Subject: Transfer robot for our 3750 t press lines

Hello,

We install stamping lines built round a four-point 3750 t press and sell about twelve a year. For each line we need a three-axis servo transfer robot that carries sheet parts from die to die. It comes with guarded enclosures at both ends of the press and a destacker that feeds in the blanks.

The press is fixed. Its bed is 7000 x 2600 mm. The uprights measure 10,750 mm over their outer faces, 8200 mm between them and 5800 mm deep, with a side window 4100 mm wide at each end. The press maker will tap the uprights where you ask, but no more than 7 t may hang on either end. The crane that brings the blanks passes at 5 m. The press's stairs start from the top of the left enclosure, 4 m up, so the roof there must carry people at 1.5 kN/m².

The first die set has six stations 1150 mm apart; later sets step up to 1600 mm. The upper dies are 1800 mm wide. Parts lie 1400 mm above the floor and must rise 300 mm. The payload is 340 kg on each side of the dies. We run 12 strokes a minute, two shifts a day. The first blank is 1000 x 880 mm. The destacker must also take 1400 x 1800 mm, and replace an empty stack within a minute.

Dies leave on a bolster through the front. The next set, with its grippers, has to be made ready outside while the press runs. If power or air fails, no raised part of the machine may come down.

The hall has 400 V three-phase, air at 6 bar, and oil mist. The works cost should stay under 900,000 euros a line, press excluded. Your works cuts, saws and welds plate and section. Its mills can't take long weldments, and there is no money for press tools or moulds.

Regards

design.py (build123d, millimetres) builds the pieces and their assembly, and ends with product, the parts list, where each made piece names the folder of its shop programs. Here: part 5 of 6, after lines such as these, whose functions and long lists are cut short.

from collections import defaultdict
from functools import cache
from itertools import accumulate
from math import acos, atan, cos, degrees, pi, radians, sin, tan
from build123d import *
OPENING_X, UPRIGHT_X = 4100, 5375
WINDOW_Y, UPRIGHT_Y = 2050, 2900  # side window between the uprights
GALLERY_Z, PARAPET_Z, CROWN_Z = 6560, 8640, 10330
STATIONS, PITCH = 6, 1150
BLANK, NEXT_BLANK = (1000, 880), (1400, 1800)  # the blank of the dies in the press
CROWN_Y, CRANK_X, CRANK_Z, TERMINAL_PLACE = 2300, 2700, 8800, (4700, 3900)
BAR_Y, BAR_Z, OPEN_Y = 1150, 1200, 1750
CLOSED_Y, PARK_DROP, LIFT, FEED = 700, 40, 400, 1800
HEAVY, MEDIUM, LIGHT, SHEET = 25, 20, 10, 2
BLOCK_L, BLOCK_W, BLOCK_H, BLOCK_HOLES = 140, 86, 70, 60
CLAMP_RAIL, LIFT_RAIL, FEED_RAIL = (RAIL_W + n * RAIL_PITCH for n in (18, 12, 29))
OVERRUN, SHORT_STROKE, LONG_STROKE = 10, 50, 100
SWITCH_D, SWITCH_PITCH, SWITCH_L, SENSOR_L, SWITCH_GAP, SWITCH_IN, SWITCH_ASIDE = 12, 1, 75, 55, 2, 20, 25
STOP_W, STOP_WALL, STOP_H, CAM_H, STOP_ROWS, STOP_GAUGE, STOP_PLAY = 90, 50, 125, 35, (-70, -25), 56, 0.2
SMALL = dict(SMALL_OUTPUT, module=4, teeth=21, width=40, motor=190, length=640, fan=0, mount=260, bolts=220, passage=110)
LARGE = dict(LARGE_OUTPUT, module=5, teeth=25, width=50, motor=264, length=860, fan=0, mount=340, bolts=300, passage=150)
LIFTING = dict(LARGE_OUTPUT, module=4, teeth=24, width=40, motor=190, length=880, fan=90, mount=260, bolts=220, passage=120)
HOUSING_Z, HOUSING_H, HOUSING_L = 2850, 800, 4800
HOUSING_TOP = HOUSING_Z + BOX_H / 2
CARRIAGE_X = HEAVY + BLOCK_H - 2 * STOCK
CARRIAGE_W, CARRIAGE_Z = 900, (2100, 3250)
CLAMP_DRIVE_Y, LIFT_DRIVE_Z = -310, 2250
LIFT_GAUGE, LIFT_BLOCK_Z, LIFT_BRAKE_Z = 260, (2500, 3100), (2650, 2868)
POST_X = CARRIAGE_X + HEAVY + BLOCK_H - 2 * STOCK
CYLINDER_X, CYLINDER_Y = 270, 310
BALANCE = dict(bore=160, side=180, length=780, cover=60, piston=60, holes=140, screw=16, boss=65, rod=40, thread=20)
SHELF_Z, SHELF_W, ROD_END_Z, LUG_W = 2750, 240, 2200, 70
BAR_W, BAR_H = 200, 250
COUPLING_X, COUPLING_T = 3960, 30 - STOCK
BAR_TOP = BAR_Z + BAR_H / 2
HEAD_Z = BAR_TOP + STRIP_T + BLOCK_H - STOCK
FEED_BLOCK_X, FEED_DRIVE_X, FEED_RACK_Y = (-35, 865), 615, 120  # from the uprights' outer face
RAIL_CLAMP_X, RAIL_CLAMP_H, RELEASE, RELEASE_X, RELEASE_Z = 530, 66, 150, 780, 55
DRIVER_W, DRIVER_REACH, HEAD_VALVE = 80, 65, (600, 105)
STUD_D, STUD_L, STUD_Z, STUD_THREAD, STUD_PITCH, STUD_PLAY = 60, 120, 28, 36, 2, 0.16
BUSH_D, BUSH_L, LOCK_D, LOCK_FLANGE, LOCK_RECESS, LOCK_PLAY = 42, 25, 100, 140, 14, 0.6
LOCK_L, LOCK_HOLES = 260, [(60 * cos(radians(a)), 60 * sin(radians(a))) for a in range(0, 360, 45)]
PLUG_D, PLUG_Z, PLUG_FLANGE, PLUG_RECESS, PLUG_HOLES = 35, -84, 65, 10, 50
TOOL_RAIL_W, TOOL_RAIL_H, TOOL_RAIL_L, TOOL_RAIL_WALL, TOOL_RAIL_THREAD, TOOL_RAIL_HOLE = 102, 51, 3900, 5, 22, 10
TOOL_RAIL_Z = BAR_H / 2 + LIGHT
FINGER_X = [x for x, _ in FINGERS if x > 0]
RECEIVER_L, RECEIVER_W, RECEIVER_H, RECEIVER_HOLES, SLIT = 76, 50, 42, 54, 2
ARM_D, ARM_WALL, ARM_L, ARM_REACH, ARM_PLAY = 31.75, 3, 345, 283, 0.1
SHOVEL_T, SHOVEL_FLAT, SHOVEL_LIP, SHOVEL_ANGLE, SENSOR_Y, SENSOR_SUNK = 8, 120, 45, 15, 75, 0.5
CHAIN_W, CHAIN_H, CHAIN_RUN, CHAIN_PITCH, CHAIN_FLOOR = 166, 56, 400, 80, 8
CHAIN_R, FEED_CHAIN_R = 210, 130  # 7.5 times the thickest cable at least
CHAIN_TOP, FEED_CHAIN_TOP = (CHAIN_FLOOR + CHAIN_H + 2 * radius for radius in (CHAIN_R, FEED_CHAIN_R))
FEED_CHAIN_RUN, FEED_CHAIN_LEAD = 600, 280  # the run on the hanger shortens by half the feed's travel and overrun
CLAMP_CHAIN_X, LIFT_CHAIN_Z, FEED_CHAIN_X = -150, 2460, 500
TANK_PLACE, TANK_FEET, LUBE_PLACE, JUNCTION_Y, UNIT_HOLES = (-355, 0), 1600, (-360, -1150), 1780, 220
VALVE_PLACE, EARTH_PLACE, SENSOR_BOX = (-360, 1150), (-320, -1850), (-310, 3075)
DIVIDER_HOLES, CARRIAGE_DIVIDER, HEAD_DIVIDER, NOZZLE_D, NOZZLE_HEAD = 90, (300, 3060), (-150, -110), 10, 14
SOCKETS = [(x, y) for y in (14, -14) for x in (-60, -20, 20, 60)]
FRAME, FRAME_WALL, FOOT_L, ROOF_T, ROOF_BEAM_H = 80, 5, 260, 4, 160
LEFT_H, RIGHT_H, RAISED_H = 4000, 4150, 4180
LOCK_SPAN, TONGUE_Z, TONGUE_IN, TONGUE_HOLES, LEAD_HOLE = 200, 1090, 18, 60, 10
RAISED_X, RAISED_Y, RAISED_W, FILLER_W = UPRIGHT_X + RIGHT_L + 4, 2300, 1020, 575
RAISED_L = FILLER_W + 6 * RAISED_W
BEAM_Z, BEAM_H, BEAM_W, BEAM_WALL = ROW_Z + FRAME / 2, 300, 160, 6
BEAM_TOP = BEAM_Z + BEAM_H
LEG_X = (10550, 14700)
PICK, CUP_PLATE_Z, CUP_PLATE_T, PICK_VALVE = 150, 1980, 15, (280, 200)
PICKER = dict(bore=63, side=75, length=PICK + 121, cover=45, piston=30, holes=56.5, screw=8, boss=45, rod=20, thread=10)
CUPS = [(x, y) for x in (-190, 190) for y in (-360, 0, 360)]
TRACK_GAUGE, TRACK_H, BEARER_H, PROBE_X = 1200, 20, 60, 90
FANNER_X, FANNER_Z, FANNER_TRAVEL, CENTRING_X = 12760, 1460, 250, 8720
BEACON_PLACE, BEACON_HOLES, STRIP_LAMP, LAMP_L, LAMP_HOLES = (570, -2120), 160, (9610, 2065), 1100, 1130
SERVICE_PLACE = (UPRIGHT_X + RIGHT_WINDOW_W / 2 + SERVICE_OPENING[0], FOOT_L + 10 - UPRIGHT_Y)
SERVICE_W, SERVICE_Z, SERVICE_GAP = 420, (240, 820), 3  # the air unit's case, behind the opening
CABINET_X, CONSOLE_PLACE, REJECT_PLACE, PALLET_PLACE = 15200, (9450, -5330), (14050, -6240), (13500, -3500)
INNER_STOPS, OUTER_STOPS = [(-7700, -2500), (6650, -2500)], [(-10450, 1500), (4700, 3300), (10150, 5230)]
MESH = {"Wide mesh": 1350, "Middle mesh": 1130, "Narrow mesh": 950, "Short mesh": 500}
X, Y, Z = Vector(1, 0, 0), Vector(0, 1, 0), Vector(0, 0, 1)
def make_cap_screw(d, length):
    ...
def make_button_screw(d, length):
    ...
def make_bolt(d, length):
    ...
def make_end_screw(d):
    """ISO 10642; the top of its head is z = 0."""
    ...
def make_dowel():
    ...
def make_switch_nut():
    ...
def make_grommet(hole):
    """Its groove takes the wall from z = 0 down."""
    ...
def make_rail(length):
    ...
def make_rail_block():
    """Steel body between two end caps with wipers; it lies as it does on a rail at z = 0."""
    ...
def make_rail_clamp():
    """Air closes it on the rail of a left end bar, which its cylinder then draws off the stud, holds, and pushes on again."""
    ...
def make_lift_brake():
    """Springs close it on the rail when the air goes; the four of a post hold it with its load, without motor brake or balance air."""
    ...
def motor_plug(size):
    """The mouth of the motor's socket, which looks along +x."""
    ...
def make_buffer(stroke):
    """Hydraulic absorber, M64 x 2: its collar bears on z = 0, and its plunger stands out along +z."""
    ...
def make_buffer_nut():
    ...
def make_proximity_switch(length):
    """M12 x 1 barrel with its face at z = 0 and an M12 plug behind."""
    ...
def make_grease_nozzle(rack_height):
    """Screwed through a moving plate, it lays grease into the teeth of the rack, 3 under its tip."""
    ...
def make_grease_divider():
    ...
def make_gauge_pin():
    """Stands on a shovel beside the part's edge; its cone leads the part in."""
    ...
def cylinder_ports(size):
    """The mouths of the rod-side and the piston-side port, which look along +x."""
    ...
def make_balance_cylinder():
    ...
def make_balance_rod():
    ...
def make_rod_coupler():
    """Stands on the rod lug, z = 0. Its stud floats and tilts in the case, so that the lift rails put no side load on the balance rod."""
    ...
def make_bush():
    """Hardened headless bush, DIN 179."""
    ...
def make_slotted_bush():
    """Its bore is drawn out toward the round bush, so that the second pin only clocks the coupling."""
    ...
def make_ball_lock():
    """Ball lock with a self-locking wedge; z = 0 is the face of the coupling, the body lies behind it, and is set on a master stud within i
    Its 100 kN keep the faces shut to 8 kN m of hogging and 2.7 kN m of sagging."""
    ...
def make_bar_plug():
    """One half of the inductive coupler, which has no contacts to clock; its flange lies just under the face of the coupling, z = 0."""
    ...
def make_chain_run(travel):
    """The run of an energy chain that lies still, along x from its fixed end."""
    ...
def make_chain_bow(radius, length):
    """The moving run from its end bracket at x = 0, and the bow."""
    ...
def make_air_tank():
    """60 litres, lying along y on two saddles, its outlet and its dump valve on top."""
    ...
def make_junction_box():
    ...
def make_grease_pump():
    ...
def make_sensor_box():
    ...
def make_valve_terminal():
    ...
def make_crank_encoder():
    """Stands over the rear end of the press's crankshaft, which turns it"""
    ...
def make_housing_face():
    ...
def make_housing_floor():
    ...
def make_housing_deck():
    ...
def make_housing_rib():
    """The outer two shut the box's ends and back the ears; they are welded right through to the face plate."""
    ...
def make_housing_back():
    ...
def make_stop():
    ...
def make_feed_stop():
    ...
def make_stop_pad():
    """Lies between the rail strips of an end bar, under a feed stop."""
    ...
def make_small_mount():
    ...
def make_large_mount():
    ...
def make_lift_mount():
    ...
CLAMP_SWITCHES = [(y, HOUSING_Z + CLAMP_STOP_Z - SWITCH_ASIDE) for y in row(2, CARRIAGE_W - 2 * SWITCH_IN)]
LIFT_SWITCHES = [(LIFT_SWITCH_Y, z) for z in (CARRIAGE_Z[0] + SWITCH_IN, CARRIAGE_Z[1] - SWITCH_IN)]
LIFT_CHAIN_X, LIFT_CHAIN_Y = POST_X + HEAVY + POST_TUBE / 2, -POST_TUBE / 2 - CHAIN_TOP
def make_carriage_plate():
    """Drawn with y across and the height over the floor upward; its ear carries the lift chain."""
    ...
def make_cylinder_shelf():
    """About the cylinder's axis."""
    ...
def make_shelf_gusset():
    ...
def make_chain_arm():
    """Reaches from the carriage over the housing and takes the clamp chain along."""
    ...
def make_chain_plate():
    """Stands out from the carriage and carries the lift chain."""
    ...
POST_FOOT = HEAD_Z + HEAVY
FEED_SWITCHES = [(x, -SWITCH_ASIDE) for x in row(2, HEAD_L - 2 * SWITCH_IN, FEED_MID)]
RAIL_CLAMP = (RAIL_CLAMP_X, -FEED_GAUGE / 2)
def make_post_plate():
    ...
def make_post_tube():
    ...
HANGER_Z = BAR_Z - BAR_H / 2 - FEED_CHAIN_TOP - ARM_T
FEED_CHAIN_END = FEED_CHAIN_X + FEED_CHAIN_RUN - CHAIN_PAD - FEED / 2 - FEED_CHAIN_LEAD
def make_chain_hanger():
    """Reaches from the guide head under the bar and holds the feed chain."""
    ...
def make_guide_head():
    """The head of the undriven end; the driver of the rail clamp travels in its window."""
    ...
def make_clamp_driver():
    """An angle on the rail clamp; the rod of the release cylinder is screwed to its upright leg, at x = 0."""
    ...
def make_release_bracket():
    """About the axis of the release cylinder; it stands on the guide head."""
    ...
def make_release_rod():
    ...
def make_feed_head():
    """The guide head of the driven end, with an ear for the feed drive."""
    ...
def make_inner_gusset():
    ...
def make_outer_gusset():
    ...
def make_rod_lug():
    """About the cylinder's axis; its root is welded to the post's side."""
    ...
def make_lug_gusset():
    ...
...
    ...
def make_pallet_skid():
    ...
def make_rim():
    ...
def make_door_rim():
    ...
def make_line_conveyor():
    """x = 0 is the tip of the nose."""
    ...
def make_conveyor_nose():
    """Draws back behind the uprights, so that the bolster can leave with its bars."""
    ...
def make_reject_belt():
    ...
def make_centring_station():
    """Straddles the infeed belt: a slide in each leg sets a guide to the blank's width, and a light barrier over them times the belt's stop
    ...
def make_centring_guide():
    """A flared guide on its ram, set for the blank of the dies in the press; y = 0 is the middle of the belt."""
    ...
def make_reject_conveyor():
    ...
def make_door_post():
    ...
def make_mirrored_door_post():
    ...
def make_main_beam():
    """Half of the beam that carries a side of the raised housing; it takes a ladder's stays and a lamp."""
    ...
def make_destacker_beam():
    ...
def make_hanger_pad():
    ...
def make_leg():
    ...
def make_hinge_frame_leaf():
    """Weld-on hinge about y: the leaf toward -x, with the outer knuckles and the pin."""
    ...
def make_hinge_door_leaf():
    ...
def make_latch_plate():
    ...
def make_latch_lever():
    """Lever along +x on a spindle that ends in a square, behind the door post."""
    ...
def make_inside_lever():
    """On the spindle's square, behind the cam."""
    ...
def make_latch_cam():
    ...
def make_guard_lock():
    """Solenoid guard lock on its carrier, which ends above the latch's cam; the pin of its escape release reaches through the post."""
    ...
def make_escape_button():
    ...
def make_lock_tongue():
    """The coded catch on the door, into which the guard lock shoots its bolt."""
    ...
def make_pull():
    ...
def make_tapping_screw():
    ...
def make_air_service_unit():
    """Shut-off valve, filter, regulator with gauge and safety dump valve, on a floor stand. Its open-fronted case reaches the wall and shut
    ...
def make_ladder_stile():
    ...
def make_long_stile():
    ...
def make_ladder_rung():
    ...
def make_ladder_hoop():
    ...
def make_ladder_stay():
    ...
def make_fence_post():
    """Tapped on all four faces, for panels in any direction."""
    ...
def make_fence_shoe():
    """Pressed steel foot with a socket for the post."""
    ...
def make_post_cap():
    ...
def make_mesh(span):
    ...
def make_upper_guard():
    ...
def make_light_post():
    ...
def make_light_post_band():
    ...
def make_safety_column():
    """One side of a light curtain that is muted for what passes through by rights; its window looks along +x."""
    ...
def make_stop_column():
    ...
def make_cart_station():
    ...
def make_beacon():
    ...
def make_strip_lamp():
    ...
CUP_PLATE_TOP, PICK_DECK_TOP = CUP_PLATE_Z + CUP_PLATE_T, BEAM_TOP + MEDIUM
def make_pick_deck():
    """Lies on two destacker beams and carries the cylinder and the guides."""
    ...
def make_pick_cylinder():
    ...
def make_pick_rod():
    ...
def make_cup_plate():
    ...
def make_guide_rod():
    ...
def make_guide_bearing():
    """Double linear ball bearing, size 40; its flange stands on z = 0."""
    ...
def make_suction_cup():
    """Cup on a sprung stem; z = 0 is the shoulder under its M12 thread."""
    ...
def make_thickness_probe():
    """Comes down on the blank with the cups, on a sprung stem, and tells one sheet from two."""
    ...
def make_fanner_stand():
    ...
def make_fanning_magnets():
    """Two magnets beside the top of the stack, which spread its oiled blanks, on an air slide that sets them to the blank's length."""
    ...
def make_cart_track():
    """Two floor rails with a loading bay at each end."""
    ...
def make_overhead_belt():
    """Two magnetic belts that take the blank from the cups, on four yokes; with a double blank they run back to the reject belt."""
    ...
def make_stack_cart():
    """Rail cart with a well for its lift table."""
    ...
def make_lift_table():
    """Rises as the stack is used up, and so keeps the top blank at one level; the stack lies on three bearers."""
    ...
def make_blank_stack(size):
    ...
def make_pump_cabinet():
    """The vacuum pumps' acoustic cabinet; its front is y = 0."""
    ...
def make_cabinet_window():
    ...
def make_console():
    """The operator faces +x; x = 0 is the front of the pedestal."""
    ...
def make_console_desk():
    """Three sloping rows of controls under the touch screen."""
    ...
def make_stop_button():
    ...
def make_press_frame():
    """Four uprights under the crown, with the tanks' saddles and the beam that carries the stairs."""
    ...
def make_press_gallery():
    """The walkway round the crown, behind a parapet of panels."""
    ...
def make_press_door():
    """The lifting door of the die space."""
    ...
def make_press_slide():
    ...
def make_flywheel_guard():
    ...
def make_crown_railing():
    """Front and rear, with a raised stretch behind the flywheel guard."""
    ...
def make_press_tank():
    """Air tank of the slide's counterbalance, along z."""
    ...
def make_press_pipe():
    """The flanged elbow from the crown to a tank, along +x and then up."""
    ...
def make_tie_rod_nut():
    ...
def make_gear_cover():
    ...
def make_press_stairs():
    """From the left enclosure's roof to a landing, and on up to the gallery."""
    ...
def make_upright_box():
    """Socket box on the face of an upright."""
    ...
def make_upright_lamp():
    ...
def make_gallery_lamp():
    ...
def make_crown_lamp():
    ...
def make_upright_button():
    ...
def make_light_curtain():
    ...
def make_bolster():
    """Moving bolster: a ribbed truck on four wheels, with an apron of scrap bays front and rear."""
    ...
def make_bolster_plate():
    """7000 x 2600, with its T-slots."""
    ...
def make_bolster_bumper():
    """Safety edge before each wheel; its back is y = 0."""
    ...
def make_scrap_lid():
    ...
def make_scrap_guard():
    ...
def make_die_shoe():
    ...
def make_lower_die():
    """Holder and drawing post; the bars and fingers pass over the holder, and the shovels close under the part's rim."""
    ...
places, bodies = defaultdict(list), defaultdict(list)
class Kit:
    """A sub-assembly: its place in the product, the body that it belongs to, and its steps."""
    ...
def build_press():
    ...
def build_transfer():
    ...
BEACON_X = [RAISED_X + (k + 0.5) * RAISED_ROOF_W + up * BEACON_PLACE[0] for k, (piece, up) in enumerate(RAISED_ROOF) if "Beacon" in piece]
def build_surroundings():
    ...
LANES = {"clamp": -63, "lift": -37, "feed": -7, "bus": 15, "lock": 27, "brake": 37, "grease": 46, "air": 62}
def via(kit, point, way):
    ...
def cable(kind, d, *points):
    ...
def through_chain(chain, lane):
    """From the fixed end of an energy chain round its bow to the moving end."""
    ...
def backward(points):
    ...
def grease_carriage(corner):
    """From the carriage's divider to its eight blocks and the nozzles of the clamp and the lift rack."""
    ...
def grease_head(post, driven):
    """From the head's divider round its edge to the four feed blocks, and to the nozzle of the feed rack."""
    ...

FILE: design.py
def wire_corner(corner, side, end, clamp_motor, lift_motor, clamp_chain, lift_chain, feed_chain, feed_motor):
    """From the junction box through the three chains to the motors and the switches; air to the balance cylinder, the lift brakes and the bar's lock; grease to the dividers."""
    post, bar = corner.moved(body=lift_chain[1].body), corner.moved(body=feed_chain[0].body)
    front, level = CARRIAGE_X + HEAVY, HOUSING_TOP + CHAIN_TOP - 124
    plug = lambda unit, size: via(unit, motor_plug(size), -X)
    socket = lambda k, way=X: via(corner, (front + 42, SENSOR_BOX[0] + SOCKETS[k][0], SENSOR_BOX[1] + SOCKETS[k][1]), way)

    def to_carriage(kind, k):
        """Out of the clamp chain and round behind the post to the carriage's -y side."""
        points = through_chain(clamp_chain, LANES[kind])
        if side > 0:
            bow = (40 - CLAMP_CHAIN_X - LANES[kind]) / 2
            points += [via(corner, (40 - bow, 40 + bow, level + 15 * k + 25), (1, 0, (k - 4) / 10)), *(via(corner, (40, y, level + 30 * k - 40), -Y) for y in (40, -130))]
        else:
            points.append(via(corner, (20, -215 - LANES[kind], level + 20 * k + 10), (6, -3, -1)))
        return [*points, via(corner, (190, -240 - 28 * k, level + 10 * k), X)]

    def to_far_side(kind, k):
        """Out of the clamp chain to the carriage's +y side."""
        behind = [via(corner, (-50, -190, level + 100 + k), X), via(corner, (10 + k, -80, level + 80), Y), via(corner, (10 + k, 170, level + 80), Y)]
        return [*through_chain(clamp_chain, LANES[kind]), *(behind if side < 0 else [])]

    def from_box(kind):
        return via(end, (CLAMP_CHAIN_X + side * LANES[kind], side * (JUNCTION_Y - 130), HOUSING_TOP + 130), -Y * side)

    def to_lift_chain(lane):
        x, y = LIFT_CHAIN_X + lane, LIFT_CHAIN_Y + CHAIN_FLOOR + CHAIN_H / 2
        return [via(corner, (x, y + 20, HOUSING_Z + 150), -Z), via(corner, (x, y, HOUSING_Z - 120), -Z), *through_chain(lift_chain, -lane)]

    def from_deck(place, half, x, rise=0):
        """From the back of a unit on the housing, along its edge to the clamp chain."""
        y, z = place[1] + side * 30, HOUSING_TOP + 40 + rise
        return [via(end, (place[0] - half, y, z), -X), via(end, (x, y + side * 70, z), Y * side), via(end, (x, side * 1500, z), Y * side), via(end, (-330, side * 1590, z + 10), X)]

    def onto_post(lane):
        return [*to_lift_chain(lane), via(post, (FEED_CHAIN_X - 40, -150, LIFT_CHAIN_Z + 140 - lane), X)]

    def down_the_post(lane, x):
        return [*onto_post(lane), via(post, (x, -195, LIFT_CHAIN_Z - 300), -Z)]

    def into_bar(lane):
        return [via(post, (FEED_CHAIN_X - 130 - lane, -215, POST_FOOT), -Z), via(post, (FEED_CHAIN_X - 130 - lane, -215, HANGER_Z + 220), -Z), *backward(through_chain(feed_chain, lane)),
                via(bar, (FEED_CHAIN_END - 200, -lane, BAR_Z - BAR_H / 2), Z), via(bar, (FEED_CHAIN_END - 500, -lane, BAR_Z + PLUG_Z), -X)]

    cable("clamp", 20, from_box("clamp"), *to_carriage("clamp", 0), via(corner, (560, CLAMP_DRIVE_Y, level - 130), (1, 0, -1)), plug(clamp_motor, SMALL))
    lift_plug_x = CARRIAGE_X - MEDIUM - motor_plug(LIFTING).Z
    cable("lift", 28, from_box("lift"), *to_carriage("lift", 2), via(corner, (380, -530, HOUSING_Z + 570), (0, -1, -3)), via(corner, (front + 35, -490, HOUSING_Z + 30), -Z),
          via(corner, (front + 35, -490, LIFT_DRIVE_Z - 70), -Z), via(corner, (front + 10, -340, LIFT_DRIVE_Z - 225), (-1, 3, 0)), via(corner, (-80, -170, LIFT_DRIVE_Z - 230), (-4, 1, 0)),
          via(corner, (lift_plug_x + 140, -15, LIFT_DRIVE_Z - 280), (-6, 1, 0)), plug(lift_motor, LIFTING))
    cable("bus", 12, from_box("bus"), *to_carriage("bus", 3), via(corner, (290, SENSOR_BOX[0] - 20, SENSOR_BOX[1] + 140), -Z), socket(1, -X))
    port = Vector(CYLINDER_X, CYLINDER_Y, SHELF_Z) + cylinder_ports(BALANCE)[0]
    cable("air", 22, via(end, (TANK_PLACE[0], side * 25, HOUSING_TOP + 330), Z), via(end, (TANK_PLACE[0] + 40, side * 900, HOUSING_TOP + 480), Y * side),
          via(end, (TANK_PLACE[0] + 60, side * (OPEN_Y - 160), HOUSING_TOP + 200), -Z), *to_far_side("air", 20),
          via(corner, (200, CYLINDER_Y, level + 90), X), via(corner, port + (110, 0, 600), -Z), via(corner, port + (110, 0, 130), -Z), via(corner, port, -X))
    brake = lambda y, z, way: via(corner, (front + 20, y, z), way)
    (lower, upper), inner = LIFT_BRAKE_Z, (LIFT_GAUGE - BLOCK_W) / 2
    cable("brake", 8, *from_deck(VALVE_PLACE, 60, -485, -15), *to_carriage("brake", 5), via(corner, (230, -200, HOUSING_Z + 400), -Z), via(corner, (170, -200, HOUSING_Z + 100), -Z),
          via(corner, (170, -205, HOUSING_Z - 120), -Z), brake(-inner - BLOCK_W, lower, Y))
    for z in LIFT_BRAKE_Z:
        cable("brake", 8, brake(-inner, z, Y), brake(inner, z, Y))
    cable("brake", 8, brake(inner, lower + 30, -Y), brake(inner - 50, lower + 80, Z), brake(inner - 50, upper - 80, Z), brake(inner, upper - 30, Y))

    divider = Vector(front + 28, *CARRIAGE_DIVIDER)
    cable("grease", 6, *from_deck(LUBE_PLACE, 85, -515), *to_far_side("grease", 0), via(corner, (70, CYLINDER_Y - 20, level), X), via(corner, (front + 40, CYLINDER_Y + 20, level - 150), -Z),
          via(corner, divider + (12, 30, 120), -Z), via(corner, divider + (-12, 30, 20), -Z))
    cable("grease", 6, via(corner, divider + (-14, 30, -20), -Z), via(corner, (front + 5, 260, HOUSING_Z + 140), -Y), via(corner, (front + 5, -175, HOUSING_Z + 140), -Y),
          via(corner, (front + 60, -260, HOUSING_Z + 165), -Y), via(corner, (front + 200, -400, HOUSING_Z + 230), (1, -1, 0)), *down_the_post(65, FEED_CHAIN_X + 5),
          via(post, (POST_X + 150, -205, POST_FOOT + 120), -X), via(post, (30, -195, POST_FOOT + 50), -X), via(post, (HEAD_DIVIDER[0] + 35, HEAD_DIVIDER[1], POST_FOOT + 20), -X))
    grease_carriage(corner)
    grease_head(post, bool(feed_motor))

    tail, over = CAM_H + SWITCH_GAP + SWITCH_L, CARRIAGE_Z[1] + 35
    (near, high), (far, _) = CLAMP_SWITCHES
    (aside, low), (_, top) = LIFT_SWITCHES
    behind = lambda k, x: [socket(k), via(corner, (front + 85, SENSOR_BOX[0] + SOCKETS[k][0], top - 50), Z), via(corner, (front, SENSOR_BOX[0] + SOCKETS[k][0], over), -X), via(corner, (x, -200, over), Y)]
    cable("sensor", 5, socket(0), via(corner, (front + 90, near + 25, high + 40), -Z), via(corner, (HEAVY + tail, near, high), -X))
    cable("sensor", 5, *behind(2, 40), via(corner, (40, far - 90, over), Y), via(corner, (front, far, over), X), via(corner, (front + 70, far, high + 70), -Z), via(corner, (HEAVY + tail, far, high), -X))
    cable("sensor", 5, *behind(3, 50), via(corner, (50, aside - 50, over), Y), via(corner, (45, aside, top + 25), -Z), via(corner, (POST_X - tail, aside, top), X))
    cable("sensor", 5, socket(4), via(corner, (front + 100, -415, SENSOR_BOX[1] - 90), -Z), via(corner, (front + 60, -415, HOUSING_Z - 170), -Z), via(corner, (front + 30, -385, HOUSING_Z - 330), -Z),
          via(corner, (front + 30, -385, low), -Z), via(corner, (front - 10, -380, low - 65), -X), via(corner, (50, -320, low - 65), Y), via(corner, (50, aside - 60, low - 65), Y),
          via(corner, (40, aside, low - 25), Z), via(corner, (POST_X - tail, aside, low), X))

    coupling = COUPLING_X - UPRIGHT_X
    lock_back = coupling + LOCK_RECESS + LOCK_L
    cable("bus", 12, socket(5), *down_the_post(25, FEED_CHAIN_X + 20), *into_bar(-7), via(bar, (coupling + 55, 0, BAR_Z + PLUG_Z), -X))
    cable("sensor", 8, via(bar, (coupling + 55, -11, BAR_Z + PLUG_Z), X), via(bar, (lock_back, -50, BAR_Z - 60), X), via(bar, (lock_back + 70, -25, BAR_Z - 25), Z),
          via(bar, (lock_back, 0, BAR_Z + STUD_Z - 20), -X))
    from_valve = [*from_deck(VALVE_PLACE, 60, -500), *to_carriage("lock", 4)]
    to_lock = [*into_bar(7), via(bar, (lock_back, 0, BAR_Z + STUD_Z + 15), -X)]
    if feed_motor:
        cable("lock", 8, *from_valve, *down_the_post(50, FEED_CHAIN_X + 45), *to_lock)
        cable("feed", 28, from_box("feed"), *to_carriage("feed", 1), *to_lift_chain(-10), via(post, (FEED_DRIVE_X - 130, -150, LIFT_CHAIN_Z + 200), X),
              via(post, (FEED_DRIVE_X, -110, LIFT_CHAIN_Z - 60), -Z), plug(feed_motor, LARGE))
        for k, (x, y) in enumerate(FEED_SWITCHES):
            cable("sensor", 5, socket(6 + k), *down_the_post(-40 - 10 * k, FEED_CHAIN_X + 70 + 10 * k), via(post, (FEED_CHAIN_X + 80, -215, POST_FOOT + 300), -Z),
                  via(post, (x + (200, -200)[k], -215, POST_FOOT + 130), X * (2 * k - 1)), via(post, (x, y, BAR_TOP + MEDIUM + tail), -Z))
        return
    # On the left the air and a second bus lead go to the valves on the head, which work the rail clamp, its cylinder and the lock one by one
    valve = lambda x, y, way: via(post, (HEAD_VALVE[0] + x, HEAD_VALVE[1] + y, POST_FOOT + 90), way)
    arch = lambda x, rise: via(post, (x, 0, POST_FOOT + rise), -Y)
    cable("lock", 8, *from_valve, *onto_post(50), via(post, (HEAD_VALVE[0] - 60, HEAD_VALVE[1] + 30, POST_FOOT + 600), -Z), valve(-60, 30, -Z))
    cable("bus", 12, socket(6), *onto_post(-40), via(post, (HEAD_VALVE[0] - 20, HEAD_VALVE[1] + 30, POST_FOOT + 600), -Z), valve(-20, 30, -Z))
    cable("lock", 8, valve(-60, -30, Z), arch(HEAD_VALVE[0] - 30, 480), via(post, (FEED_CHAIN_X - 30, -160, POST_FOOT + 300), -Z), *to_lock)
    cable("lock", 8, valve(-20, -30, Z), arch(HEAD_VALVE[0] + 30, 430), via(post, (HEAD_VALVE[0] + 50, -215, POST_FOOT + 60), -Z), via(post, (HEAD_VALVE[0] + 40, -200, HEAD_Z - 25), (0, 1, -1)),
          via(corner.moved(body=bar.body.replace("bar", "release")), (RAIL_CLAMP_X + 35, RAIL_CLAMP[1] - BLOCK_W / 2, HEAD_Z - 35), Y))
    for k, (up, _, along) in enumerate(cylinder_ports(PICKER)):
        x = RELEASE_X + MEDIUM + along
        cable("lock", 8, valve(60, 60 * k - 30, Z), arch(x - 40, 300 - 60 * k), via(post, (x, RAIL_CLAMP[1], POST_FOOT + RELEASE_Z + up), -Z))


def wire_fingers(spot):
    """Each part sensor's lead: from the hub in the coupling's plug up through the bar, along the duct of the tooling rail, and out under its finger."""
    rail, bundle = TOOL_RAIL_Z + 20, [(0, 0), *((5.2 * cos(k * pi / 3), 5.2 * sin(k * pi / 3)) for k in range(STATIONS))]
    (hole_x, hole_y), low = LEAD_PLACE, BAR_H / 2 + 14
    for s in (-1, 1):
        for x, (u, v) in zip(FINGER_X, bundle):
            cable("sensor", 5, via(spot, (s * (COUPLING_X - 55), u, PLUG_Z + v), -X * s), via(spot, (s * (hole_x - v), s * hole_y + u, BAR_H / 2 - 30), Z),
                  via(spot, (s * (hole_x - v), s * hole_y + u, BAR_H / 2 + 5), Z), via(spot, (s * (hole_x + 35), s * 76 + u, low + 16 + v), X * s), via(spot, (s * (hole_x + 90), s * 80 + u, low + v), X * s),
                  via(spot, (s * (TOOL_RAIL_L + 10), s * 80 + u, low + v), X * s), via(spot, (s * (TOOL_RAIL_L + 50), 11 + s * 42 + u, rail + v), -Y * s),
                  via(spot, (s * (TOOL_RAIL_L + 10), 22 + u, rail + 5 + v), -X * s), via(spot, (s * (x + 35), 22 + u, rail + 5 + v), -X * s), via(spot, (s * x, 42, rail), Y),
                  via(spot, (s * x, BAR_W / 2 + 20, rail), Y), via(spot, (s * x, ARM_REACH + 30, rail - 55), Y),
                  via(spot, (s * x, ARM_REACH + SENSOR_Y, TOOL_RAIL_Z + TOOL_RAIL_H - SENSOR_SUNK - SENSOR_L), Z))


def wire_deck(end):
    """The leads of the grease pump and the valves, the earth, the field bus from box to box, and air from the upright: one hose to the tank's regulator, and one at full pressure to the valves."""
    tank = HOUSING_TOP + 175
    for s, (x, y) in ((-1, LUBE_PLACE), (1, VALVE_PLACE)):
        cable("sensor", 7, via(end, (CLAMP_CHAIN_X - 90, s * JUNCTION_Y, HOUSING_TOP + 90), -X), via(end, (x - 30, s * (JUNCTION_Y - 200), HOUSING_TOP + 80), -Y * s),
              via(end, (x - 30, y + s * 85, HOUSING_TOP + 45), -Y * s))
    cable("earth", 8, via(end, (CLAMP_CHAIN_X - 90, EARTH_PLACE[1], HOUSING_TOP + 50), -X), via(end, (*EARTH_PLACE, HOUSING_TOP + 8), -Z))
    cable("air", 10, via(end, (VALVE_PLACE[0], WINDOW_Y, tank + 60), -Y), via(end, (VALVE_PLACE[0], VALVE_PLACE[1] + 85, HOUSING_TOP + 45), -Y))
    top = HOUSING_TOP + 220
    cable("bus", 12, via(end, (CLAMP_CHAIN_X - 60, -JUNCTION_Y + 40, top), Z), via(end, (-520, -1400, top + 60), Y), via(end, (-520, 1400, top + 60), Y), via(end, (CLAMP_CHAIN_X - 60, JUNCTION_Y - 40, top), -Z))
    cable("air", 16, via(end, (TANK_PLACE[0], WINDOW_Y, tank + 120), -Y), via(end, (TANK_PLACE[0] - 60, 1400, tank), -Y), via(end, (TANK_PLACE[0], 750, tank), -Y))


def wire_guard_lock(lock, side):
    """Through the door post, up the wall and over the corner module to its junction box."""
    site, (x, y, _) = Kit(), lock.point(0, 0, -FRAME - 70)
    box, level = side * (UPRIGHT_X + CLAMP_CHAIN_X), LEFT_H - ROOF_BEAM_H - 20
    cable("sensor", 6, via(lock, (0, 0, -10), -Z), via(lock, (0, 0, -FRAME - 10), -Z), via(lock, (0, 70, -FRAME - 70), Y), via(site, (x, y, level - 150), Z),
          via(site, (x - side * 150, y, level), -X * side), via(site, (side * (UPRIGHT_X + 200), y, level), -X * side), via(site, (side * (UPRIGHT_X + 50), y + 150, level), Y),
          via(site, (side * (UPRIGHT_X + 50), -WINDOW_Y, level), Y), via(site, (box, -JUNCTION_Y - 80, level - 200), -Z), via(site, (box, -JUNCTION_Y - 80, HOUSING_TOP + 220), -Z))


def pipe_pick_head(deck):
    """Air from the service unit to the valve and both ends of the cylinder, and to the fanner; the leads of the valves and the probe; vacuum from the pumps to the six cups."""
    site, head, level = Kit(), deck.moved(body="pick head"), BEAM_TOP + 250
    (x, y), valve = SERVICE_PLACE, Vector(*PICK_VALVE, PICK_DECK_TOP + 35)
    cable("air", 16, via(site, (x + SERVICE_W / 2, y + 75, 585), X), via(site, (x + 330, y - 60, 900), Z), via(site, (x + 330, y - 60, level - 200), Z), via(site, (x + 530, y - 60, level), X),
          via(site, (RAISED_X - 800, y - 60, level), X), via(site, (RAISED_X - 100, -1300, level), X), via(deck, (0, -1300, level), X), via(deck, (valve.X + 30, -300, level - 100), Y),
          via(deck, valve + (30, -85, 0), Y))
    for k, port in enumerate(cylinder_ports(PICKER)):
        cable("air", 10, via(deck, valve + (-60, 60 * k - 30, 0), -X), via(deck, Vector(port) + Z * PICK_DECK_TOP, -X))
    cable("bus", 12, via(site, (CABINET_X + 300, -1300, BEAM_Z - 10), Z), via(site, (CABINET_X, -1300, level + 100), -X), via(deck, (900, valve.Y, level), -X), via(deck, valve + X * 60, -X))
    cable("air", 10, via(deck, valve + (30, 85, 0), Y), via(deck, (600, 450, valve.Z + 20), X), via(site, (FANNER_X, 450, BEAM_Z), -Z), via(site, (FANNER_X, 80, FANNER_Z - 100), -Y))
    cable("sensor", 8, via(site, (CABINET_X + 300, -1400, BEAM_Z - 10), Z), via(site, (CABINET_X, -1400, level + 100), -X), via(deck, (900, -1000, level + 50), -X),
          via(deck, (PROBE_X, -760, BEAM_TOP + 100), -Z), via(head, (PROBE_X, -560, CUP_PLATE_Z + 130), Y), via(head, (PROBE_X, -100, CUP_PLATE_Z + 130), Y), via(head, (PROBE_X, 0, CUP_PLATE_Z + 25), -Z))
    stems = [(cx, cy, CUP_PLATE_Z + 25) for cx, cy in CUPS[3:] + CUPS[2::-1]]
    cable("vacuum", 20, via(site, (CABINET_X + 300, -1500, BEAM_Z - 10), Z), via(site, (CABINET_X, -1500, level + 100), -X), via(deck, (900, -1100, level + 100), -X),
          via(deck, (stems[0][0], -760, BEAM_TOP + 100), -Z), via(head, (stems[0][0], -560, CUP_PLATE_Z + 110), Y), via(head, stems[0], -Z))
    for a, b in zip(stems, stems[1:]):
        cable("vacuum", 10, via(head, a, Z), via(head, (Vector(a) + Vector(b)) / 2 + Z * 90 - Y * 30 * (a[0] != b[0]), Vector(b) - Vector(a)), via(head, b, -Z))


def wire_line():
    """The field bus under the crown to the other housing; the crank encoder and the press's interlock; the leads of the console, the vacuum pumps and the inner stop buttons,
    along the floor and up the uprights; and those of the destacker's lamps."""
    site, box, top = Kit(), UPRIGHT_X + CLAMP_CHAIN_X, HOUSING_TOP + 220
    y, level = JUNCTION_Y + 60, GALLERY_Z - 20
    cable("bus", 12, via(site, (box, y, top), Z), via(site, (box, y, level - 150), Z), via(site, (box - 150, y, level), -X),
          via(site, (150 - box, y, level), -X), via(site, (-box, y, level - 150), -Z), via(site, (-box, y, top), -Z))
    y, rear = y + 25, CROWN_Y + 20
    cable("bus", 10, via(site, (box, y, top), Z), via(site, (box, y, level - 150), Z), via(site, (box - 150, y, level), -X), via(site, (CRANK_X + 200, y, level), -X),
          via(site, (CRANK_X, y + 200, level), Y), via(site, (CRANK_X, rear - 60, level - 20), Y), via(site, (CRANK_X, rear + 20, level + 60), Z), via(site, (CRANK_X, rear + 10, CRANK_Z - 75), Z))
    cable("sensor", 14, via(site, (box - 60, y, top), Z), via(site, (box - 230, y + 100, TERMINAL_PLACE[1]), -X), via(site, (TERMINAL_PLACE[0] + 130, WINDOW_Y - 55, TERMINAL_PLACE[1]), -X))
    x, y = CONSOLE_PLACE[0] + 500, CONSOLE_PLACE[1] + 840
    beside, over = BEAM_W - RAISED_Y + 10, BEAM_TOP + 10
    console = [via(site, (x, y, 40), Y), via(site, (x, y + 200, 8), Y), via(site, (x, -1700, 8), Y), via(site, (x - 200, -1500, 8), -X)]
    pumps = [via(site, (CABINET_X + 200, beside, BEAM_Z - 10), Z), via(site, (CABINET_X - 100, beside, over), -X), via(site, (LEG_X[0] + 300, beside, over), -X), via(site, (LEG_X[0], beside, BEAM_Z), -Z),
             via(site, (LEG_X[0], beside, 200), -Z), via(site, (LEG_X[0], beside + 250, 8), Y), via(site, (x, -1300, 8), -X)]
    leads = [(1, 14, -1500, console), (1, 14, -1300, pumps)]
    for x, y in INNER_STOPS:
        side = 1 if x > 0 else -1
        leads.append((side, 8, -1700, [via(site, (x, y + 25, 40), Y), via(site, (x, y + 250, 8), Y), via(site, (x - side * 500, -1700, 8), -X * side)]))
    for k, (side, d, lane, start) in enumerate(leads):
        x, wall = side * (box - 250 - 30 * k), 10 - WINDOW_Y
        cable("bus", d, *start, via(site, (x + side * 200, lane, 8), -X * side), via(site, (x, lane - 150, 8), -Y), via(site, (x, wall + 120, 8), -Y), via(site, (x, wall, 130), Z),
              via(site, (x, wall, HOUSING_TOP + 30), Z), via(site, (side * (box - 90), -JUNCTION_Y - 70 + 25 * k, HOUSING_TOP + 150), X * side))
    edge = RAISED_X + RAISED_L + 30
    for k, x in enumerate(BEACON_X):
        y = BEACON_PLACE[1] + 140 - 20 * k
        cable("sensor", 6, via(site, (x + 30, BEACON_PLACE[1], RAISED_H + 25), X), via(site, (x + 400, y, RAISED_H + 8), X), via(site, (edge - 80, y, RAISED_H + 8), X),
              via(site, (edge, y, RAISED_H - 20), -Z), via(site, (edge, y, BEAM_Z - 10), -Z))
    y, z = -RAISED_Y - 14, STRIP_LAMP[1]
    cable("sensor", 6, via(site, (STRIP_LAMP[0] + LAMP_L / 2, y, z), X), via(site, (CABINET_X - 50, y, z), X), via(site, (CABINET_X + 50, y - 40, z - 40), -Z), via(site, (CABINET_X + 50, -RAISED_Y, z - 90), Y))


# ======== Materials, finishes and bought units

S235, S355, C45, ALLOY, DC01 = "mild steel S235", "structural steel S355", "steel C45", "alloy steel 42CrMo4", "steel DC01"
WHITE, GREY, RED, YELLOW, ORANGE, CREAM = (f"{colour} paint" for colour in ("#c9ccc6", "#8e9494", "#84200f", "#e0ac0c", "#e06a24", "#d9d6b8"))
BLACKENED, SMOKED = "blackened steel", "#20262a clear"
PRESS = "four-point press TL4-3750-700-260, from the press maker"
BOLSTER = "moving bolster 7000 x 2600 with its tooling, from the press maker"
CLAMP_GEARMOTOR = "servo gearmotor 400 V 10 kW, 32 N m, 3000 rpm, 24 V brake 45 N m, absolute encoder, planetary reducer 8:1"
LIFT_GEARMOTOR = "servo gearmotor 400 V 31 kW, force-ventilated, 100 N m, 3000 rpm, 24 V brake 120 N m, absolute encoder, planetary reducer 12:1"
FEED_GEARMOTOR = "servo gearmotor 400 V 22 kW, 70 N m at 3000 rpm, 3300 rpm at most, 24 V brake 120 N m, absolute encoder, planetary reducer 7:1"
CHAIN, FEED_CHAIN = (f"polyamide energy chain, 150 x 40 inside, radius {radius}" for radius in (CHAIN_R, FEED_CHAIN_R))
HINGE = "steel weld-on hinge, 120 long"
LATCH = "lever latch with a sprung quarter turn and an inside lever"
LIGHT_GUARD = "safety light curtain 24 V in a floor column"
PUMPS = "vacuum pump set 400 V 3 kW with its release valve, in an acoustic cabinet"
CONSOLE = "operator console 24 V with touch screen and emergency stop button"
BALANCER = "air cylinder ISO 15552, bore 160, stroke 600, 6 bar"
RELEASE_CYLINDER = "air cylinder ISO 15552, bore 63, stroke 150, with end switches, 6 bar"
GUARD_LOCK = "guard lock 24 V, spring-locked and released by its solenoid, two safety channels, with escape release"
STOP_STATION = "push-button station 24 V with a two-channel emergency stop, on a floor column"
LINE_CONVEYOR = "indexing belt conveyor 6800 x 440, 400 V, belt motor 1.5 kW, with a telescopic nose and its motor of 0.25 kW"
CARTS = "two rail carts on their floor track, 10 t, 400 V, each with a travel motor of 1.5 kW and a lift table of 4 kW"
FANNER = "pair of sheet fanning magnets on a floor stand, with a guided air cylinder, bore 50, stroke 250, 6 bar"
CENTRING = "centring guides with a light barrier 24 V, on a floor portal, each on a slide of stroke 460 with its motor of 24 V 60 W"
PICK_CYLINDER = "air cylinder ISO 15552, bore 63, stroke 150, cushioned, with a lengthened rod and pilot check valves, 6 bar"


def made(name, material, finish, **more):
    return {"folder": name.lower().replace(" ", "_"), "material": material, "finish": finish, **more}


def bought(what, finish, kg=None, **more):
    return {"bought": what, "finish": finish, **({"grams": round(kg * 1000)} if kg else {}), **more}


# The fingers close until their holders stand 2 from the blank's edge, and open until they clear the upper dies
GRIP, CARRY, LET_GO = BAR_Y - BLANK[1] / 2 - ARM_REACH - RECEIVER_W / 2 - 2, 300, -300


def stroke(close, lift, feed, pick, seconds):
    """One move of both bars and of the pick head."""
    bars = {f"{side} {axis}": value for side in ("front", "rear") for axis, value in (("right clamp", close), ("right lift", lift), ("feed", feed))}
    return {"move": {**bars, "pick": pick}, "seconds": seconds}


MASS = {"transfer with its covers": 15000, "spare bars and parking posts": 1500, "destacker, conveyors and guards": 12000, "two stacks of blanks": 7500, "press": 610000}


if __name__ == "__main__":
    build_press()
    wire_line()
    build_transfer()
    build_surroundings()
    assembly = Compound(children=[
        *[at * make_press_frame() for at in places["Press frame"]],  # Press frame
        *[at * make_press_gallery() for at in places["Press gallery"]],  # Press gallery
        *[at * make_press_door() for at in places["Press door"]],  # Press door
        *[at * make_press_slide() for at in places["Press slide"]],  # Press slide
        *[at * make_flywheel_guard() for at in places["Flywheel guard"]],  # Flywheel guard
        *[at * make_crown_railing() for at in places["Crown railing"]],  # Crown railing
        *[at * make_press_tank() for at in places["Press tank"]],  # Press tank
        *[at * make_press_pipe() for at in places["Press pipe"]],  # Press pipe
        *[at * make_tie_rod_nut() for at in places["Tie rod nut"]],  # Tie rod nut
        *[at * make_gear_cover() for at in places["Gear cover"]],  # Gear cover

        *[at * make_press_stairs() for at in places["Press stairs"]],  # Press stairs
        *[at * make_bolster() for at in places["Bolster"]],  # Bolster
        *[at * make_bolster_plate() for at in places["Bolster plate"]],  # Bolster plate
        *[at * make_bolster_bumper() for at in places["Bolster bumper"]],  # Bolster bumper
        *[at * make_scrap_lid() for at in places["Scrap lid"]],  # Scrap lid
        *[at * make_scrap_guard() for at in places["Scrap guard"]],  # Scrap guard
        *[at * make_die_shoe() for at in places["Die shoe"]],  # Die shoe
        *[at * make_lower_die() for at in places["Lower die"]],  # Lower die
        *[at * make_housing_face() for at in places["Housing face"]],  # Housing face
        *[at * make_housing_floor() for at in places["Housing floor"]],  # Housing floor
        *[at * make_housing_deck() for at in places["Housing deck"]],  # Housing deck
        *[at * make_housing_rib() for at in places["Housing rib"]],  # Housing rib
        *[at * make_housing_back() for at in places["Housing back"]],  # Housing back
        *[at * make_carriage_plate() for at in places["Carriage plate"]],  # Carriage plate
        *[at * make_cylinder_shelf() for at in places["Cylinder shelf"]],  # Cylinder shelf
        *[at * make_shelf_gusset() for at in places["Shelf gusset"]],  # Shelf gusset
        *[at * make_post_plate() for at in places["Post plate"]],  # Post plate
        *[at * make_post_tube() for at in places["Post tube"]],  # Post tube
        *[at * make_guide_head() for at in places["Guide head"]],  # Guide head
        *[at * make_feed_head() for at in places["Feed head"]],  # Feed head
        *[at * make_inner_gusset() for at in places["Inner gusset"]],  # Inner gusset
        *[at * make_outer_gusset() for at in places["Outer gusset"]],  # Outer gusset
        *[at * make_rod_lug() for at in places["Rod lug"]],  # Rod lug
        *[at * make_lug_gusset() for at in places["Lug gusset"]],  # Lug gusset
        *[at * make_centre_bar_half() for at in places["Centre bar half"]],  # Centre bar half
        *[at * make_end_bar() for at in places["End bar"]],  # End bar
        *[at * make_bar_cap() for at in places["Bar cap"]],  # Bar cap
        *[at * make_rail_strip() for at in places["Rail strip"]],  # Rail strip
        *[at * make_rack_strip() for at in places["Rack strip"]],  # Rack strip
        *[at * make_stud_plate() for at in places["Stud plate"]],  # Stud plate
        *[at * make_socket_plate() for at in places["Socket plate"]],  # Socket plate
        *[at * make_parking_foot() for at in places["Parking foot"]],  # Parking foot
        *[at * make_parking_post() for at in places["Parking post"]],  # Parking post
        *[at * make_parking_seat() for at in places["Parking seat"]],  # Parking seat
        *[at * make_stop() for at in places["Stop"]],  # Stop
        *[at * make_feed_stop() for at in places["Feed stop"]],  # Feed stop
        *[at * make_stop_pad() for at in places["Stop pad"]],  # Stop pad
        *[at * make_release_bracket() for at in places["Release bracket"]],  # Release bracket
        *[at * make_clamp_driver() for at in places["Clamp driver"]],  # Clamp driver
        *[at * make_small_mount() for at in places["Small mount"]],  # Small mount
        *[at * make_large_mount() for at in places["Large mount"]],  # Large mount
        *[at * make_lift_mount() for at in places["Lift mount"]],  # Lift mount
        *[at * make_coupling_stud() for at in places["Coupling stud"]],  # Coupling stud
        *[at * make_coupling_pin() for at in places["Coupling pin"]],  # Coupling pin
        *[at * make_parking_pin() for at in places["Parking pin"]],  # Parking pin
        *[at * make_tooling_rail() for at in places["Tooling rail"]],  # Tooling rail
        *[at * make_receiver() for at in places["Receiver"]],  # Receiver
        *[at * make_finger_arm() for at in places["Finger arm"]],  # Finger arm
        *[at * make_shovel() for at in places["Shovel"]],  # Shovel
        *[at * make_mirrored_shovel() for at in places["Mirrored shovel"]],  # Mirrored shovel
        *[at * make_gauge_pin() for at in places["Gauge pin"]],  # Gauge pin
        *[at * make_rail(CLAMP_RAIL) for at in places["Clamp rail"]],  # Clamp rail
        *[at * make_clamp_rack() for at in places["Clamp rack"]],  # Clamp rack
        *[at * make_small_motor() for at in places["Clamp motor"]],  # Clamp motor
        *[at * make_small_rotor() for at in places["Clamp rotor"]],  # Clamp rotor
        *[at * make_small_reducer() for at in places["Clamp reducer"]],  # Clamp reducer
        *[at * make_small_output_shaft() for at in places["Clamp output shaft"]],  # Clamp output shaft
        *[at * make_rail(LIFT_RAIL) for at in places["Lift rail"]],  # Lift rail
        *[at * make_lift_rack() for at in places["Lift rack"]],  # Lift rack
        *[at * make_lift_motor() for at in places["Lift motor"]],  # Lift motor
        *[at * make_lift_rotor() for at in places["Lift rotor"]],  # Lift rotor
        *[at * make_lift_reducer() for at in places["Lift reducer"]],  # Lift reducer
        *[at * make_large_output_shaft() for at in places["Lift output shaft"]],  # Lift output shaft
        *[at * make_rail(FEED_RAIL) for at in places["Feed rail"]],  # Feed rail
        *[at * make_feed_rack() for at in places["Feed rack"]],  # Feed rack
        *[at * make_large_motor() for at in places["Feed motor"]],  # Feed motor
        *[at * make_large_rotor() for at in places["Feed rotor"]],  # Feed rotor
        *[at * make_large_reducer() for at in places["Feed reducer"]],  # Feed reducer
        *[at * make_large_output_shaft() for at in places["Feed output shaft"]],  # Feed output shaft
        *[at * make_small_pinion() for at in places["Small pinion"]],  # Small pinion
        *[at * make_lift_pinion() for at in places["Lift pinion"]],  # Lift pinion
        *[at * make_large_pinion() for at in places["Large pinion"]],  # Large pinion
        *[at * make_small_end_disc() for at in places["Small end disc"]],  # Small end disc
        *[at * make_large_end_disc() for at in places["Large end disc"]],  # Large end disc
        *[at * make_rail_block() for at in places["Rail block"]],  # Rail block
        *[at * make_lift_brake() for at in places["Lift brake"]],  # Lift brake
        *[at * make_buffer(SHORT_STROKE) for at in places["Absorber"]],  # Absorber
        *[at * make_buffer(LONG_STROKE) for at in places["Feed absorber"]],  # Feed absorber
        *[at * make_buffer_nut() for at in places["Absorber nut"]],  # Absorber nut
        *[at * make_grease_divider() for at in places["Grease divider"]],  # Grease divider
        *[at * make_grease_nozzle(SMALL["width"]) for at in places["Small grease nozzle"]],  # Small grease nozzle
        *[at * make_grease_nozzle(LARGE["width"]) for at in places["Large grease nozzle"]],  # Large grease nozzle
        *[at * make_proximity_switch(SWITCH_L) for at in places["Overrun switch"]],  # Overrun switch
        *[at * make_proximity_switch(SENSOR_L) for at in places["Part sensor"]],  # Part sensor
        *[at * make_balance_cylinder() for at in places["Balance cylinder"]],  # Balance cylinder
        *[at * make_balance_rod() for at in places["Balance rod"]],  # Balance rod
        *[at * make_rod_coupler() for at in places["Rod coupler"]],  # Rod coupler
        *[at * make_bush() for at in places["Bush"]],  # Bush
        *[at * make_slotted_bush() for at in places["Slotted bush"]],  # Slotted bush
        *[at * make_ball_lock() for at in places["Ball lock"]],  # Ball lock
        *[at * make_bar_plug() for at in places["Bar plug"]],  # Bar plug
        *[at * make_frame_foot() for at in places["Frame foot"]],  # Frame foot
        *[at * make_lower_post() for at in places["Lower post"]],  # Lower post
        *[at * make_left_post() for at in places["Left post"]],  # Left post
        *[at * make_right_post() for at in places["Right post"]],  # Right post
        *[at * make_raised_post() for at in places["Raised post"]],  # Raised post
        *[at * make_left_beam() for at in places["Left beam"]],  # Left beam
        *[at * make_right_beam() for at in places["Right beam"]],  # Right beam
        *[at * make_raised_beam() for at in places["Raised beam"]],  # Raised beam
        *[at * make_short_beam() for at in places["Short beam"]],  # Short beam
        *[at * make_cross_beam() for at in places["Cross beam"]],  # Cross beam
        *[at * make_edge_beam() for at in places["Edge beam"]],  # Edge beam
        *[at * make_roof_beam() for at in places["Roof beam"]],  # Roof beam
        *[at * make_raised_cross_beam() for at in places["Raised cross beam"]],  # Raised cross beam
        *[at * make_left_window_panel() for at in places["Left window panel"]],  # Left window panel
        *[at * make_ladder_panel() for at in places["Ladder panel"]],  # Ladder panel
        *[at * make_right_window_panel() for at in places["Right window panel"]],  # Right window panel
        *[at * make_service_panel() for at in places["Service panel"]],  # Service panel
        *[at * make_rear_panel() for at in places["Rear panel"]],  # Rear panel
        *[at * make_end_panel() for at in places["End panel"]],  # End panel
        *[at * make_exit_panel() for at in places["Exit panel"]],  # Exit panel
        *[at * make_exit_side_panel() for at in places["Exit side panel"]],  # Exit side panel
        *[at * make_closing_panel() for at in places["Closing panel"]],  # Closing panel
        *[at * make_left_stay_panel() for at in places["Left stay panel"]],  # Left stay panel
        *[at * make_filler_stay_panel() for at in places["Filler stay panel"]],  # Filler stay panel
        *[at * make_raised_stay_panel() for at in places["Raised stay panel"]],  # Raised stay panel
        *[at * make_left_hatch_panel() for at in places["Left hatch panel"]],  # Left hatch panel
        *[at * make_right_hatch_panel() for at in places["Right hatch panel"]],  # Right hatch panel
        *[at * make_left_upper_panel() for at in places["Left upper panel"]],  # Left upper panel
        *[at * make_right_upper_panel() for at in places["Right upper panel"]],  # Right upper panel
        *[at * make_left_end_panel() for at in places["Left end panel"]],  # Left end panel
        *[at * make_right_end_panel() for at in places["Right end panel"]],  # Right end panel
        *[at * make_raised_panel() for at in places["Raised panel"]],  # Raised panel
        *[at * make_filler_panel() for at in places["Filler panel"]],  # Filler panel
        *[at * make_raised_end_panel() for at in places["Raised end panel"]],  # Raised end panel
        *[at * make_roof_sheet() for at in places["Roof sheet"]],  # Roof sheet
        *[at * make_raised_roof_sheet() for at in places["Raised roof sheet"]],  # Raised roof sheet
        *[at * make_beacon_roof_sheet() for at in places["Beacon roof sheet"]],  # Beacon roof sheet
        *[at * make_hatch() for at in places["Hatch"]],  # Hatch
        *[at * make_hatch_ledge() for at in places["Hatch ledge"]],  # Hatch ledge
        *[at * make_left_door() for at in places["Left door"]],  # Left door
        *[at * make_right_door() for at in places["Right door"]],  # Right door
        *[at * make_door_stop() for at in places["Door stop"]],  # Door stop
        *[at * make_pane() for at in places["Pane"]],  # Pane
        *[at * make_door_pane() for at in places["Door pane"]],  # Door pane
        *[at * make_ladder_foot() for at in places["Ladder foot"]],  # Ladder foot
        *[at * make_cage_strap() for at in places["Cage strap"]],  # Cage strap
        *[at * make_ladder_gate() for at in places["Ladder gate"]],  # Ladder gate
        *[at * make_rod_stop() for at in places["Rod stop"]],  # Rod stop
        *[at * make_reject_pallet() for at in places["Reject pallet"]],  # Reject pallet
        *[at * make_pallet_skid() for at in places["Pallet skid"]],  # Pallet skid
        *[at * make_chain_arm() for at in places["Chain arm"]],  # Chain arm
        *[at * make_chain_plate() for at in places["Chain plate"]],  # Chain plate
        *[at * make_chain_hanger() for at in places["Chain hanger"]],  # Chain hanger
        *[at * make_door_post() for at in places["Door post"]],  # Door post
        *[at * make_mirrored_door_post() for at in places["Mirrored door post"]],  # Mirrored door post
        *[at * make_panel_lug() for at in places["Panel lug"]],  # Panel lug
        *[at * make_main_beam() for at in places["Main beam"]],  # Main beam
        *[at * make_destacker_beam() for at in places["Destacker beam"]],  # Destacker beam
        *[at * make_leg() for at in places["Leg"]],  # Leg
        *[at * make_latch_cam() for at in places["Latch cam"]],  # Latch cam
        *[at * make_ladder_stile() for at in places["Ladder stile"]],  # Ladder stile
        *[at * make_long_stile() for at in places["Long stile"]],  # Long stile
        *[at * make_gate_hasp() for at in places["Gate hasp"]],  # Gate hasp
        *[at * make_gate_catch() for at in places["Gate catch"]],  # Gate catch
        *[at * make_ladder_rung() for at in places["Ladder rung"]],  # Ladder rung
        *[at * make_ladder_hoop() for at in places["Ladder hoop"]],  # Ladder hoop
        *[at * make_ladder_stay() for at in places["Ladder stay"]],  # Ladder stay
        *[at * make_fence_post() for at in places["Fence post"]],  # Fence post
        *[at * make_fence_filler() for at in places["Fence filler"]],  # Fence filler
        *[at * make_pick_deck() for at in places["Pick deck"]],  # Pick deck
        *[at * make_hanger_pad() for at in places["Hanger pad"]],  # Hanger pad
        *[at * make_rail_pad() for at in places["Rail pad"]],  # Rail pad
        *[at * make_parking_pad() for at in places["Parking pad"]],  # Parking pad
        *[at * make_cup_plate() for at in places["Cup plate"]],  # Cup plate
        *[at * make_guide_rod() for at in places["Guide rod"]],  # Guide rod
        *[at * make_upright_box() for at in places["Upright box"]],  # Upright box
        *[at * make_upright_lamp() for at in places["Upright lamp"]],  # Upright lamp
        *[at * make_upright_button() for at in places["Upright button"]],  # Upright button
        *[at * make_light_curtain() for at in places["Light curtain"]],  # Light curtain
        *[at * make_gallery_lamp() for at in places["Gallery lamp"]],  # Gallery lamp
        *[at * make_crown_lamp() for at in places["Crown lamp"]],  # Crown lamp
        *[at * make_crank_encoder() for at in places["Crank encoder"]],  # Crank encoder
        *[at * make_chain_run(OPEN_Y - CLOSED_Y) for at in places["Clamp chain"]],  # Clamp chain
        *[at * make_chain_run(LIFT + PARK_DROP) for at in places["Lift chain"]],  # Lift chain
        *[at * make_chain_run(FEED) for at in places["Feed chain"]],  # Feed chain
        *[at * make_chain_bow(CHAIN_R, CHAIN_RUN) for at in places["Chain bow"]],  # Chain bow
        *[at * make_chain_bow(FEED_CHAIN_R, FEED_CHAIN_RUN) for at in places["Feed chain bow"]],  # Feed chain bow
        *[at * make_air_tank() for at in places["Air tank"]],  # Air tank
        *[at * make_junction_box() for at in places["Junction box"]],  # Junction box
        *[at * make_grease_pump() for at in places["Grease pump"]],  # Grease pump
        *[at * make_sensor_box() for at in places["Sensor box"]],  # Sensor box
        *[at * make_rim() for at in places["Rim"]],  # Rim
        *[at * make_door_rim() for at in places["Door rim"]],  # Door rim
        *[at * make_hinge_frame_leaf() for at in places["Hinge frame leaf"]],  # Hinge frame leaf
        *[at * make_hinge_door_leaf() for at in places["Hinge door leaf"]],  # Hinge door leaf
        *[at * make_latch_plate() for at in places["Latch plate"]],  # Latch plate
        *[at * make_latch_lever() for at in places["Latch lever"]],  # Latch lever
        *[at * make_inside_lever() for at in places["Inside lever"]],  # Inside lever
        *[at * make_guard_lock() for at in places["Guard lock"]],  # Guard lock
        *[at * make_escape_button() for at in places["Escape button"]],  # Escape button
        *[at * make_lock_tongue() for at in places["Lock tongue"]],  # Lock tongue
        *[at * make_grommet(LEAD_HOLE) for at in places["Small grommet"]],  # Small grommet
        *[at * make_grommet(BAR_LEAD_HOLE) for at in places["Middle grommet"]],  # Middle grommet
        *[at * make_grommet(END_LEAD_HOLE) for at in places["Large grommet"]],  # Large grommet
        *[at * make_dowel() for at in places["Dowel"]],  # Dowel
        *[at * make_rail_clamp() for at in places["Rail clamp"]],  # Rail clamp
        *[at * make_pick_cylinder() for at in places["Release cylinder"]],  # Release cylinder
        *[at * make_release_rod() for at in places["Release rod"]],  # Release rod
        *[at * make_valve_terminal() for at in places["Valve terminal"]],  # Valve terminal
        *[at * make_pick_cylinder() for at in places["Pick cylinder"]],  # Pick cylinder
        *[at * make_pick_rod() for at in places["Pick rod"]],  # Pick rod
        *[at * make_switch_nut() for at in places["Switch nut"]],  # Switch nut
        *[at * make_cap_screw(8, 16) for at in places["Earth screw"]],  # Earth screw
        *[at * make_pull() for at in places["Pull"]],  # Pull
        *[at * make_air_service_unit() for at in places["Air service unit"]],  # Air service unit
        *[at * make_fence_shoe() for at in places["Fence shoe"]],  # Fence shoe
        *[at * make_post_cap() for at in places["Post cap"]],  # Post cap
        *[at * make_upper_guard() for at in places["Upper guard"]],  # Upper guard
        *[at * make_light_post() for at in places["Light post"]],  # Light post
        *[at * make_light_post_band() for at in places["Light post band"]],  # Light post band
        *[at * make_safety_column() for at in places["Safety column"]],  # Safety column
        *[at * make_stop_column() for at in places["Stop column"]],  # Stop column
        *[at * make_cart_station() for at in places["Cart station"]],  # Cart station
        *[at * make_stop_button() for at in places["Station button"]],  # Station button
        *[at * make_beacon() for at in places["White beacon"]],  # White beacon
        *[at * make_beacon() for at in places["Red beacon"]],  # Red beacon
        *[at * make_strip_lamp() for at in places["Strip lamp"]],  # Strip lamp
        *[at * make_guide_bearing() for at in places["Guide bearing"]],  # Guide bearing
        *[at * make_suction_cup() for at in places["Suction cup"]],  # Suction cup
        *[at * make_thickness_probe() for at in places["Thickness probe"]],  # Thickness probe
        *[at * make_fanner_stand() for at in places["Fanner stand"]],  # Fanner stand
        *[at * make_fanning_magnets() for at in places["Fanning magnets"]],  # Fanning magnets
        *[at * make_overhead_belt() for at in places["Overhead belt"]],  # Overhead belt
        *[at * make_line_conveyor() for at in places["Line conveyor"]],  # Line conveyor
        *[at * make_conveyor_nose() for at in places["Conveyor nose"]],  # Conveyor nose
        *[at * make_centring_station() for at in places["Centring station"]],  # Centring station
        *[at * make_centring_guide() for at in places["Centring guide"]],  # Centring guide
        *[at * make_reject_belt() for at in places["Reject belt"]],  # Reject belt
        *[at * make_reject_conveyor() for at in places["Reject conveyor"]],  # Reject conveyor
        *[at * make_stack_cart() for at in places["Stack cart"]],  # Stack cart
        *[at * make_lift_table() for at in places["Lift table"]],  # Lift table
        *[at * make_cart_track() for at in places["Cart track"]],  # Cart track
        *[at * make_blank_stack(BLANK) for at in places["Blank stack"]],  # Blank stack
        *[at * make_blank_stack(NEXT_BLANK) for at in places["Next blank stack"]],  # Next blank stack
        *[at * make_pump_cabinet() for at in places["Pump cabinet"]],  # Pump cabinet
        *[at * make_cabinet_window() for at in places["Cabinet window"]],  # Cabinet window
        *[at * make_console() for at in places["Console"]],  # Console
        *[at * make_console_desk() for at in places["Console desk"]],  # Console desk
        *[at * make_stop_button() for at in places["Stop button"]],  # Stop button
        *[at * make_tapping_screw() for at in places["Tapping screw"]],  # Tapping screw
        *[at * make_mesh(MESH["Wide mesh"]) for at in places["Wide mesh"]],  # Wide mesh
        *[at * make_mesh(MESH["Middle mesh"]) for at in places["Middle mesh"]],  # Middle mesh
        *[at * make_mesh(MESH["Narrow mesh"]) for at in places["Narrow mesh"]],  # Narrow mesh
        *[at * make_mesh(MESH["Short mesh"]) for at in places["Short mesh"]],  # Short mesh
        *[at * make_cap_screw(8, 20) for at in places["Screw M8x20"]],  # Screw M8x20
        *[at * make_cap_screw(8, 35) for at in places["Screw M8x35"]],  # Screw M8x35
        *[at * make_cap_screw(8, 50) for at in places["Screw M8x50"]],  # Screw M8x50
        *[at * make_cap_screw(8, 60) for at in places["Screw M8x60"]],  # Screw M8x60
        *[at * make_cap_screw(10, 25) for at in places["Screw M10x25"]],  # Screw M10x25
        *[at * make_cap_screw(10, 40) for at in places["Screw M10x40"]],  # Screw M10x40
        *[at * make_cap_screw(12, 30) for at in places["Screw M12x30"]],  # Screw M12x30
        *[at * make_cap_screw(12, 40) for at in places["Screw M12x40"]],  # Screw M12x40
        *[at * make_bolt(16, 50) for at in places["Bolt M16x50"]],  # Bolt M16x50
        *[at * make_bolt(20, 55) for at in places["Bolt M20x55"]],  # Bolt M20x55
        *[at * make_bolt(24, 70) for at in places["Bolt M24x70"]],  # Bolt M24x70
        *[at * make_button_screw(5, 12) for at in places["Button screw M5x12"]],  # Button screw M5x12
        *[at * make_button_screw(5, 16) for at in places["Button screw M5x16"]],  # Button screw M5x16
        *[at * make_button_screw(6, 12) for at in places["Button screw M6x12"]],  # Button screw M6x12
        *[at * make_end_screw(16) for at in places["End screw M16, thread lock"]],  # End screw M16, thread lock
        *[at * make_end_screw(20) for at in places["End screw M20, thread lock"]],  # End screw M20, thread lock
    ])

    product = {
        "name": "Three-axis servo transfer robot for a press line",
        "yearly": 12,
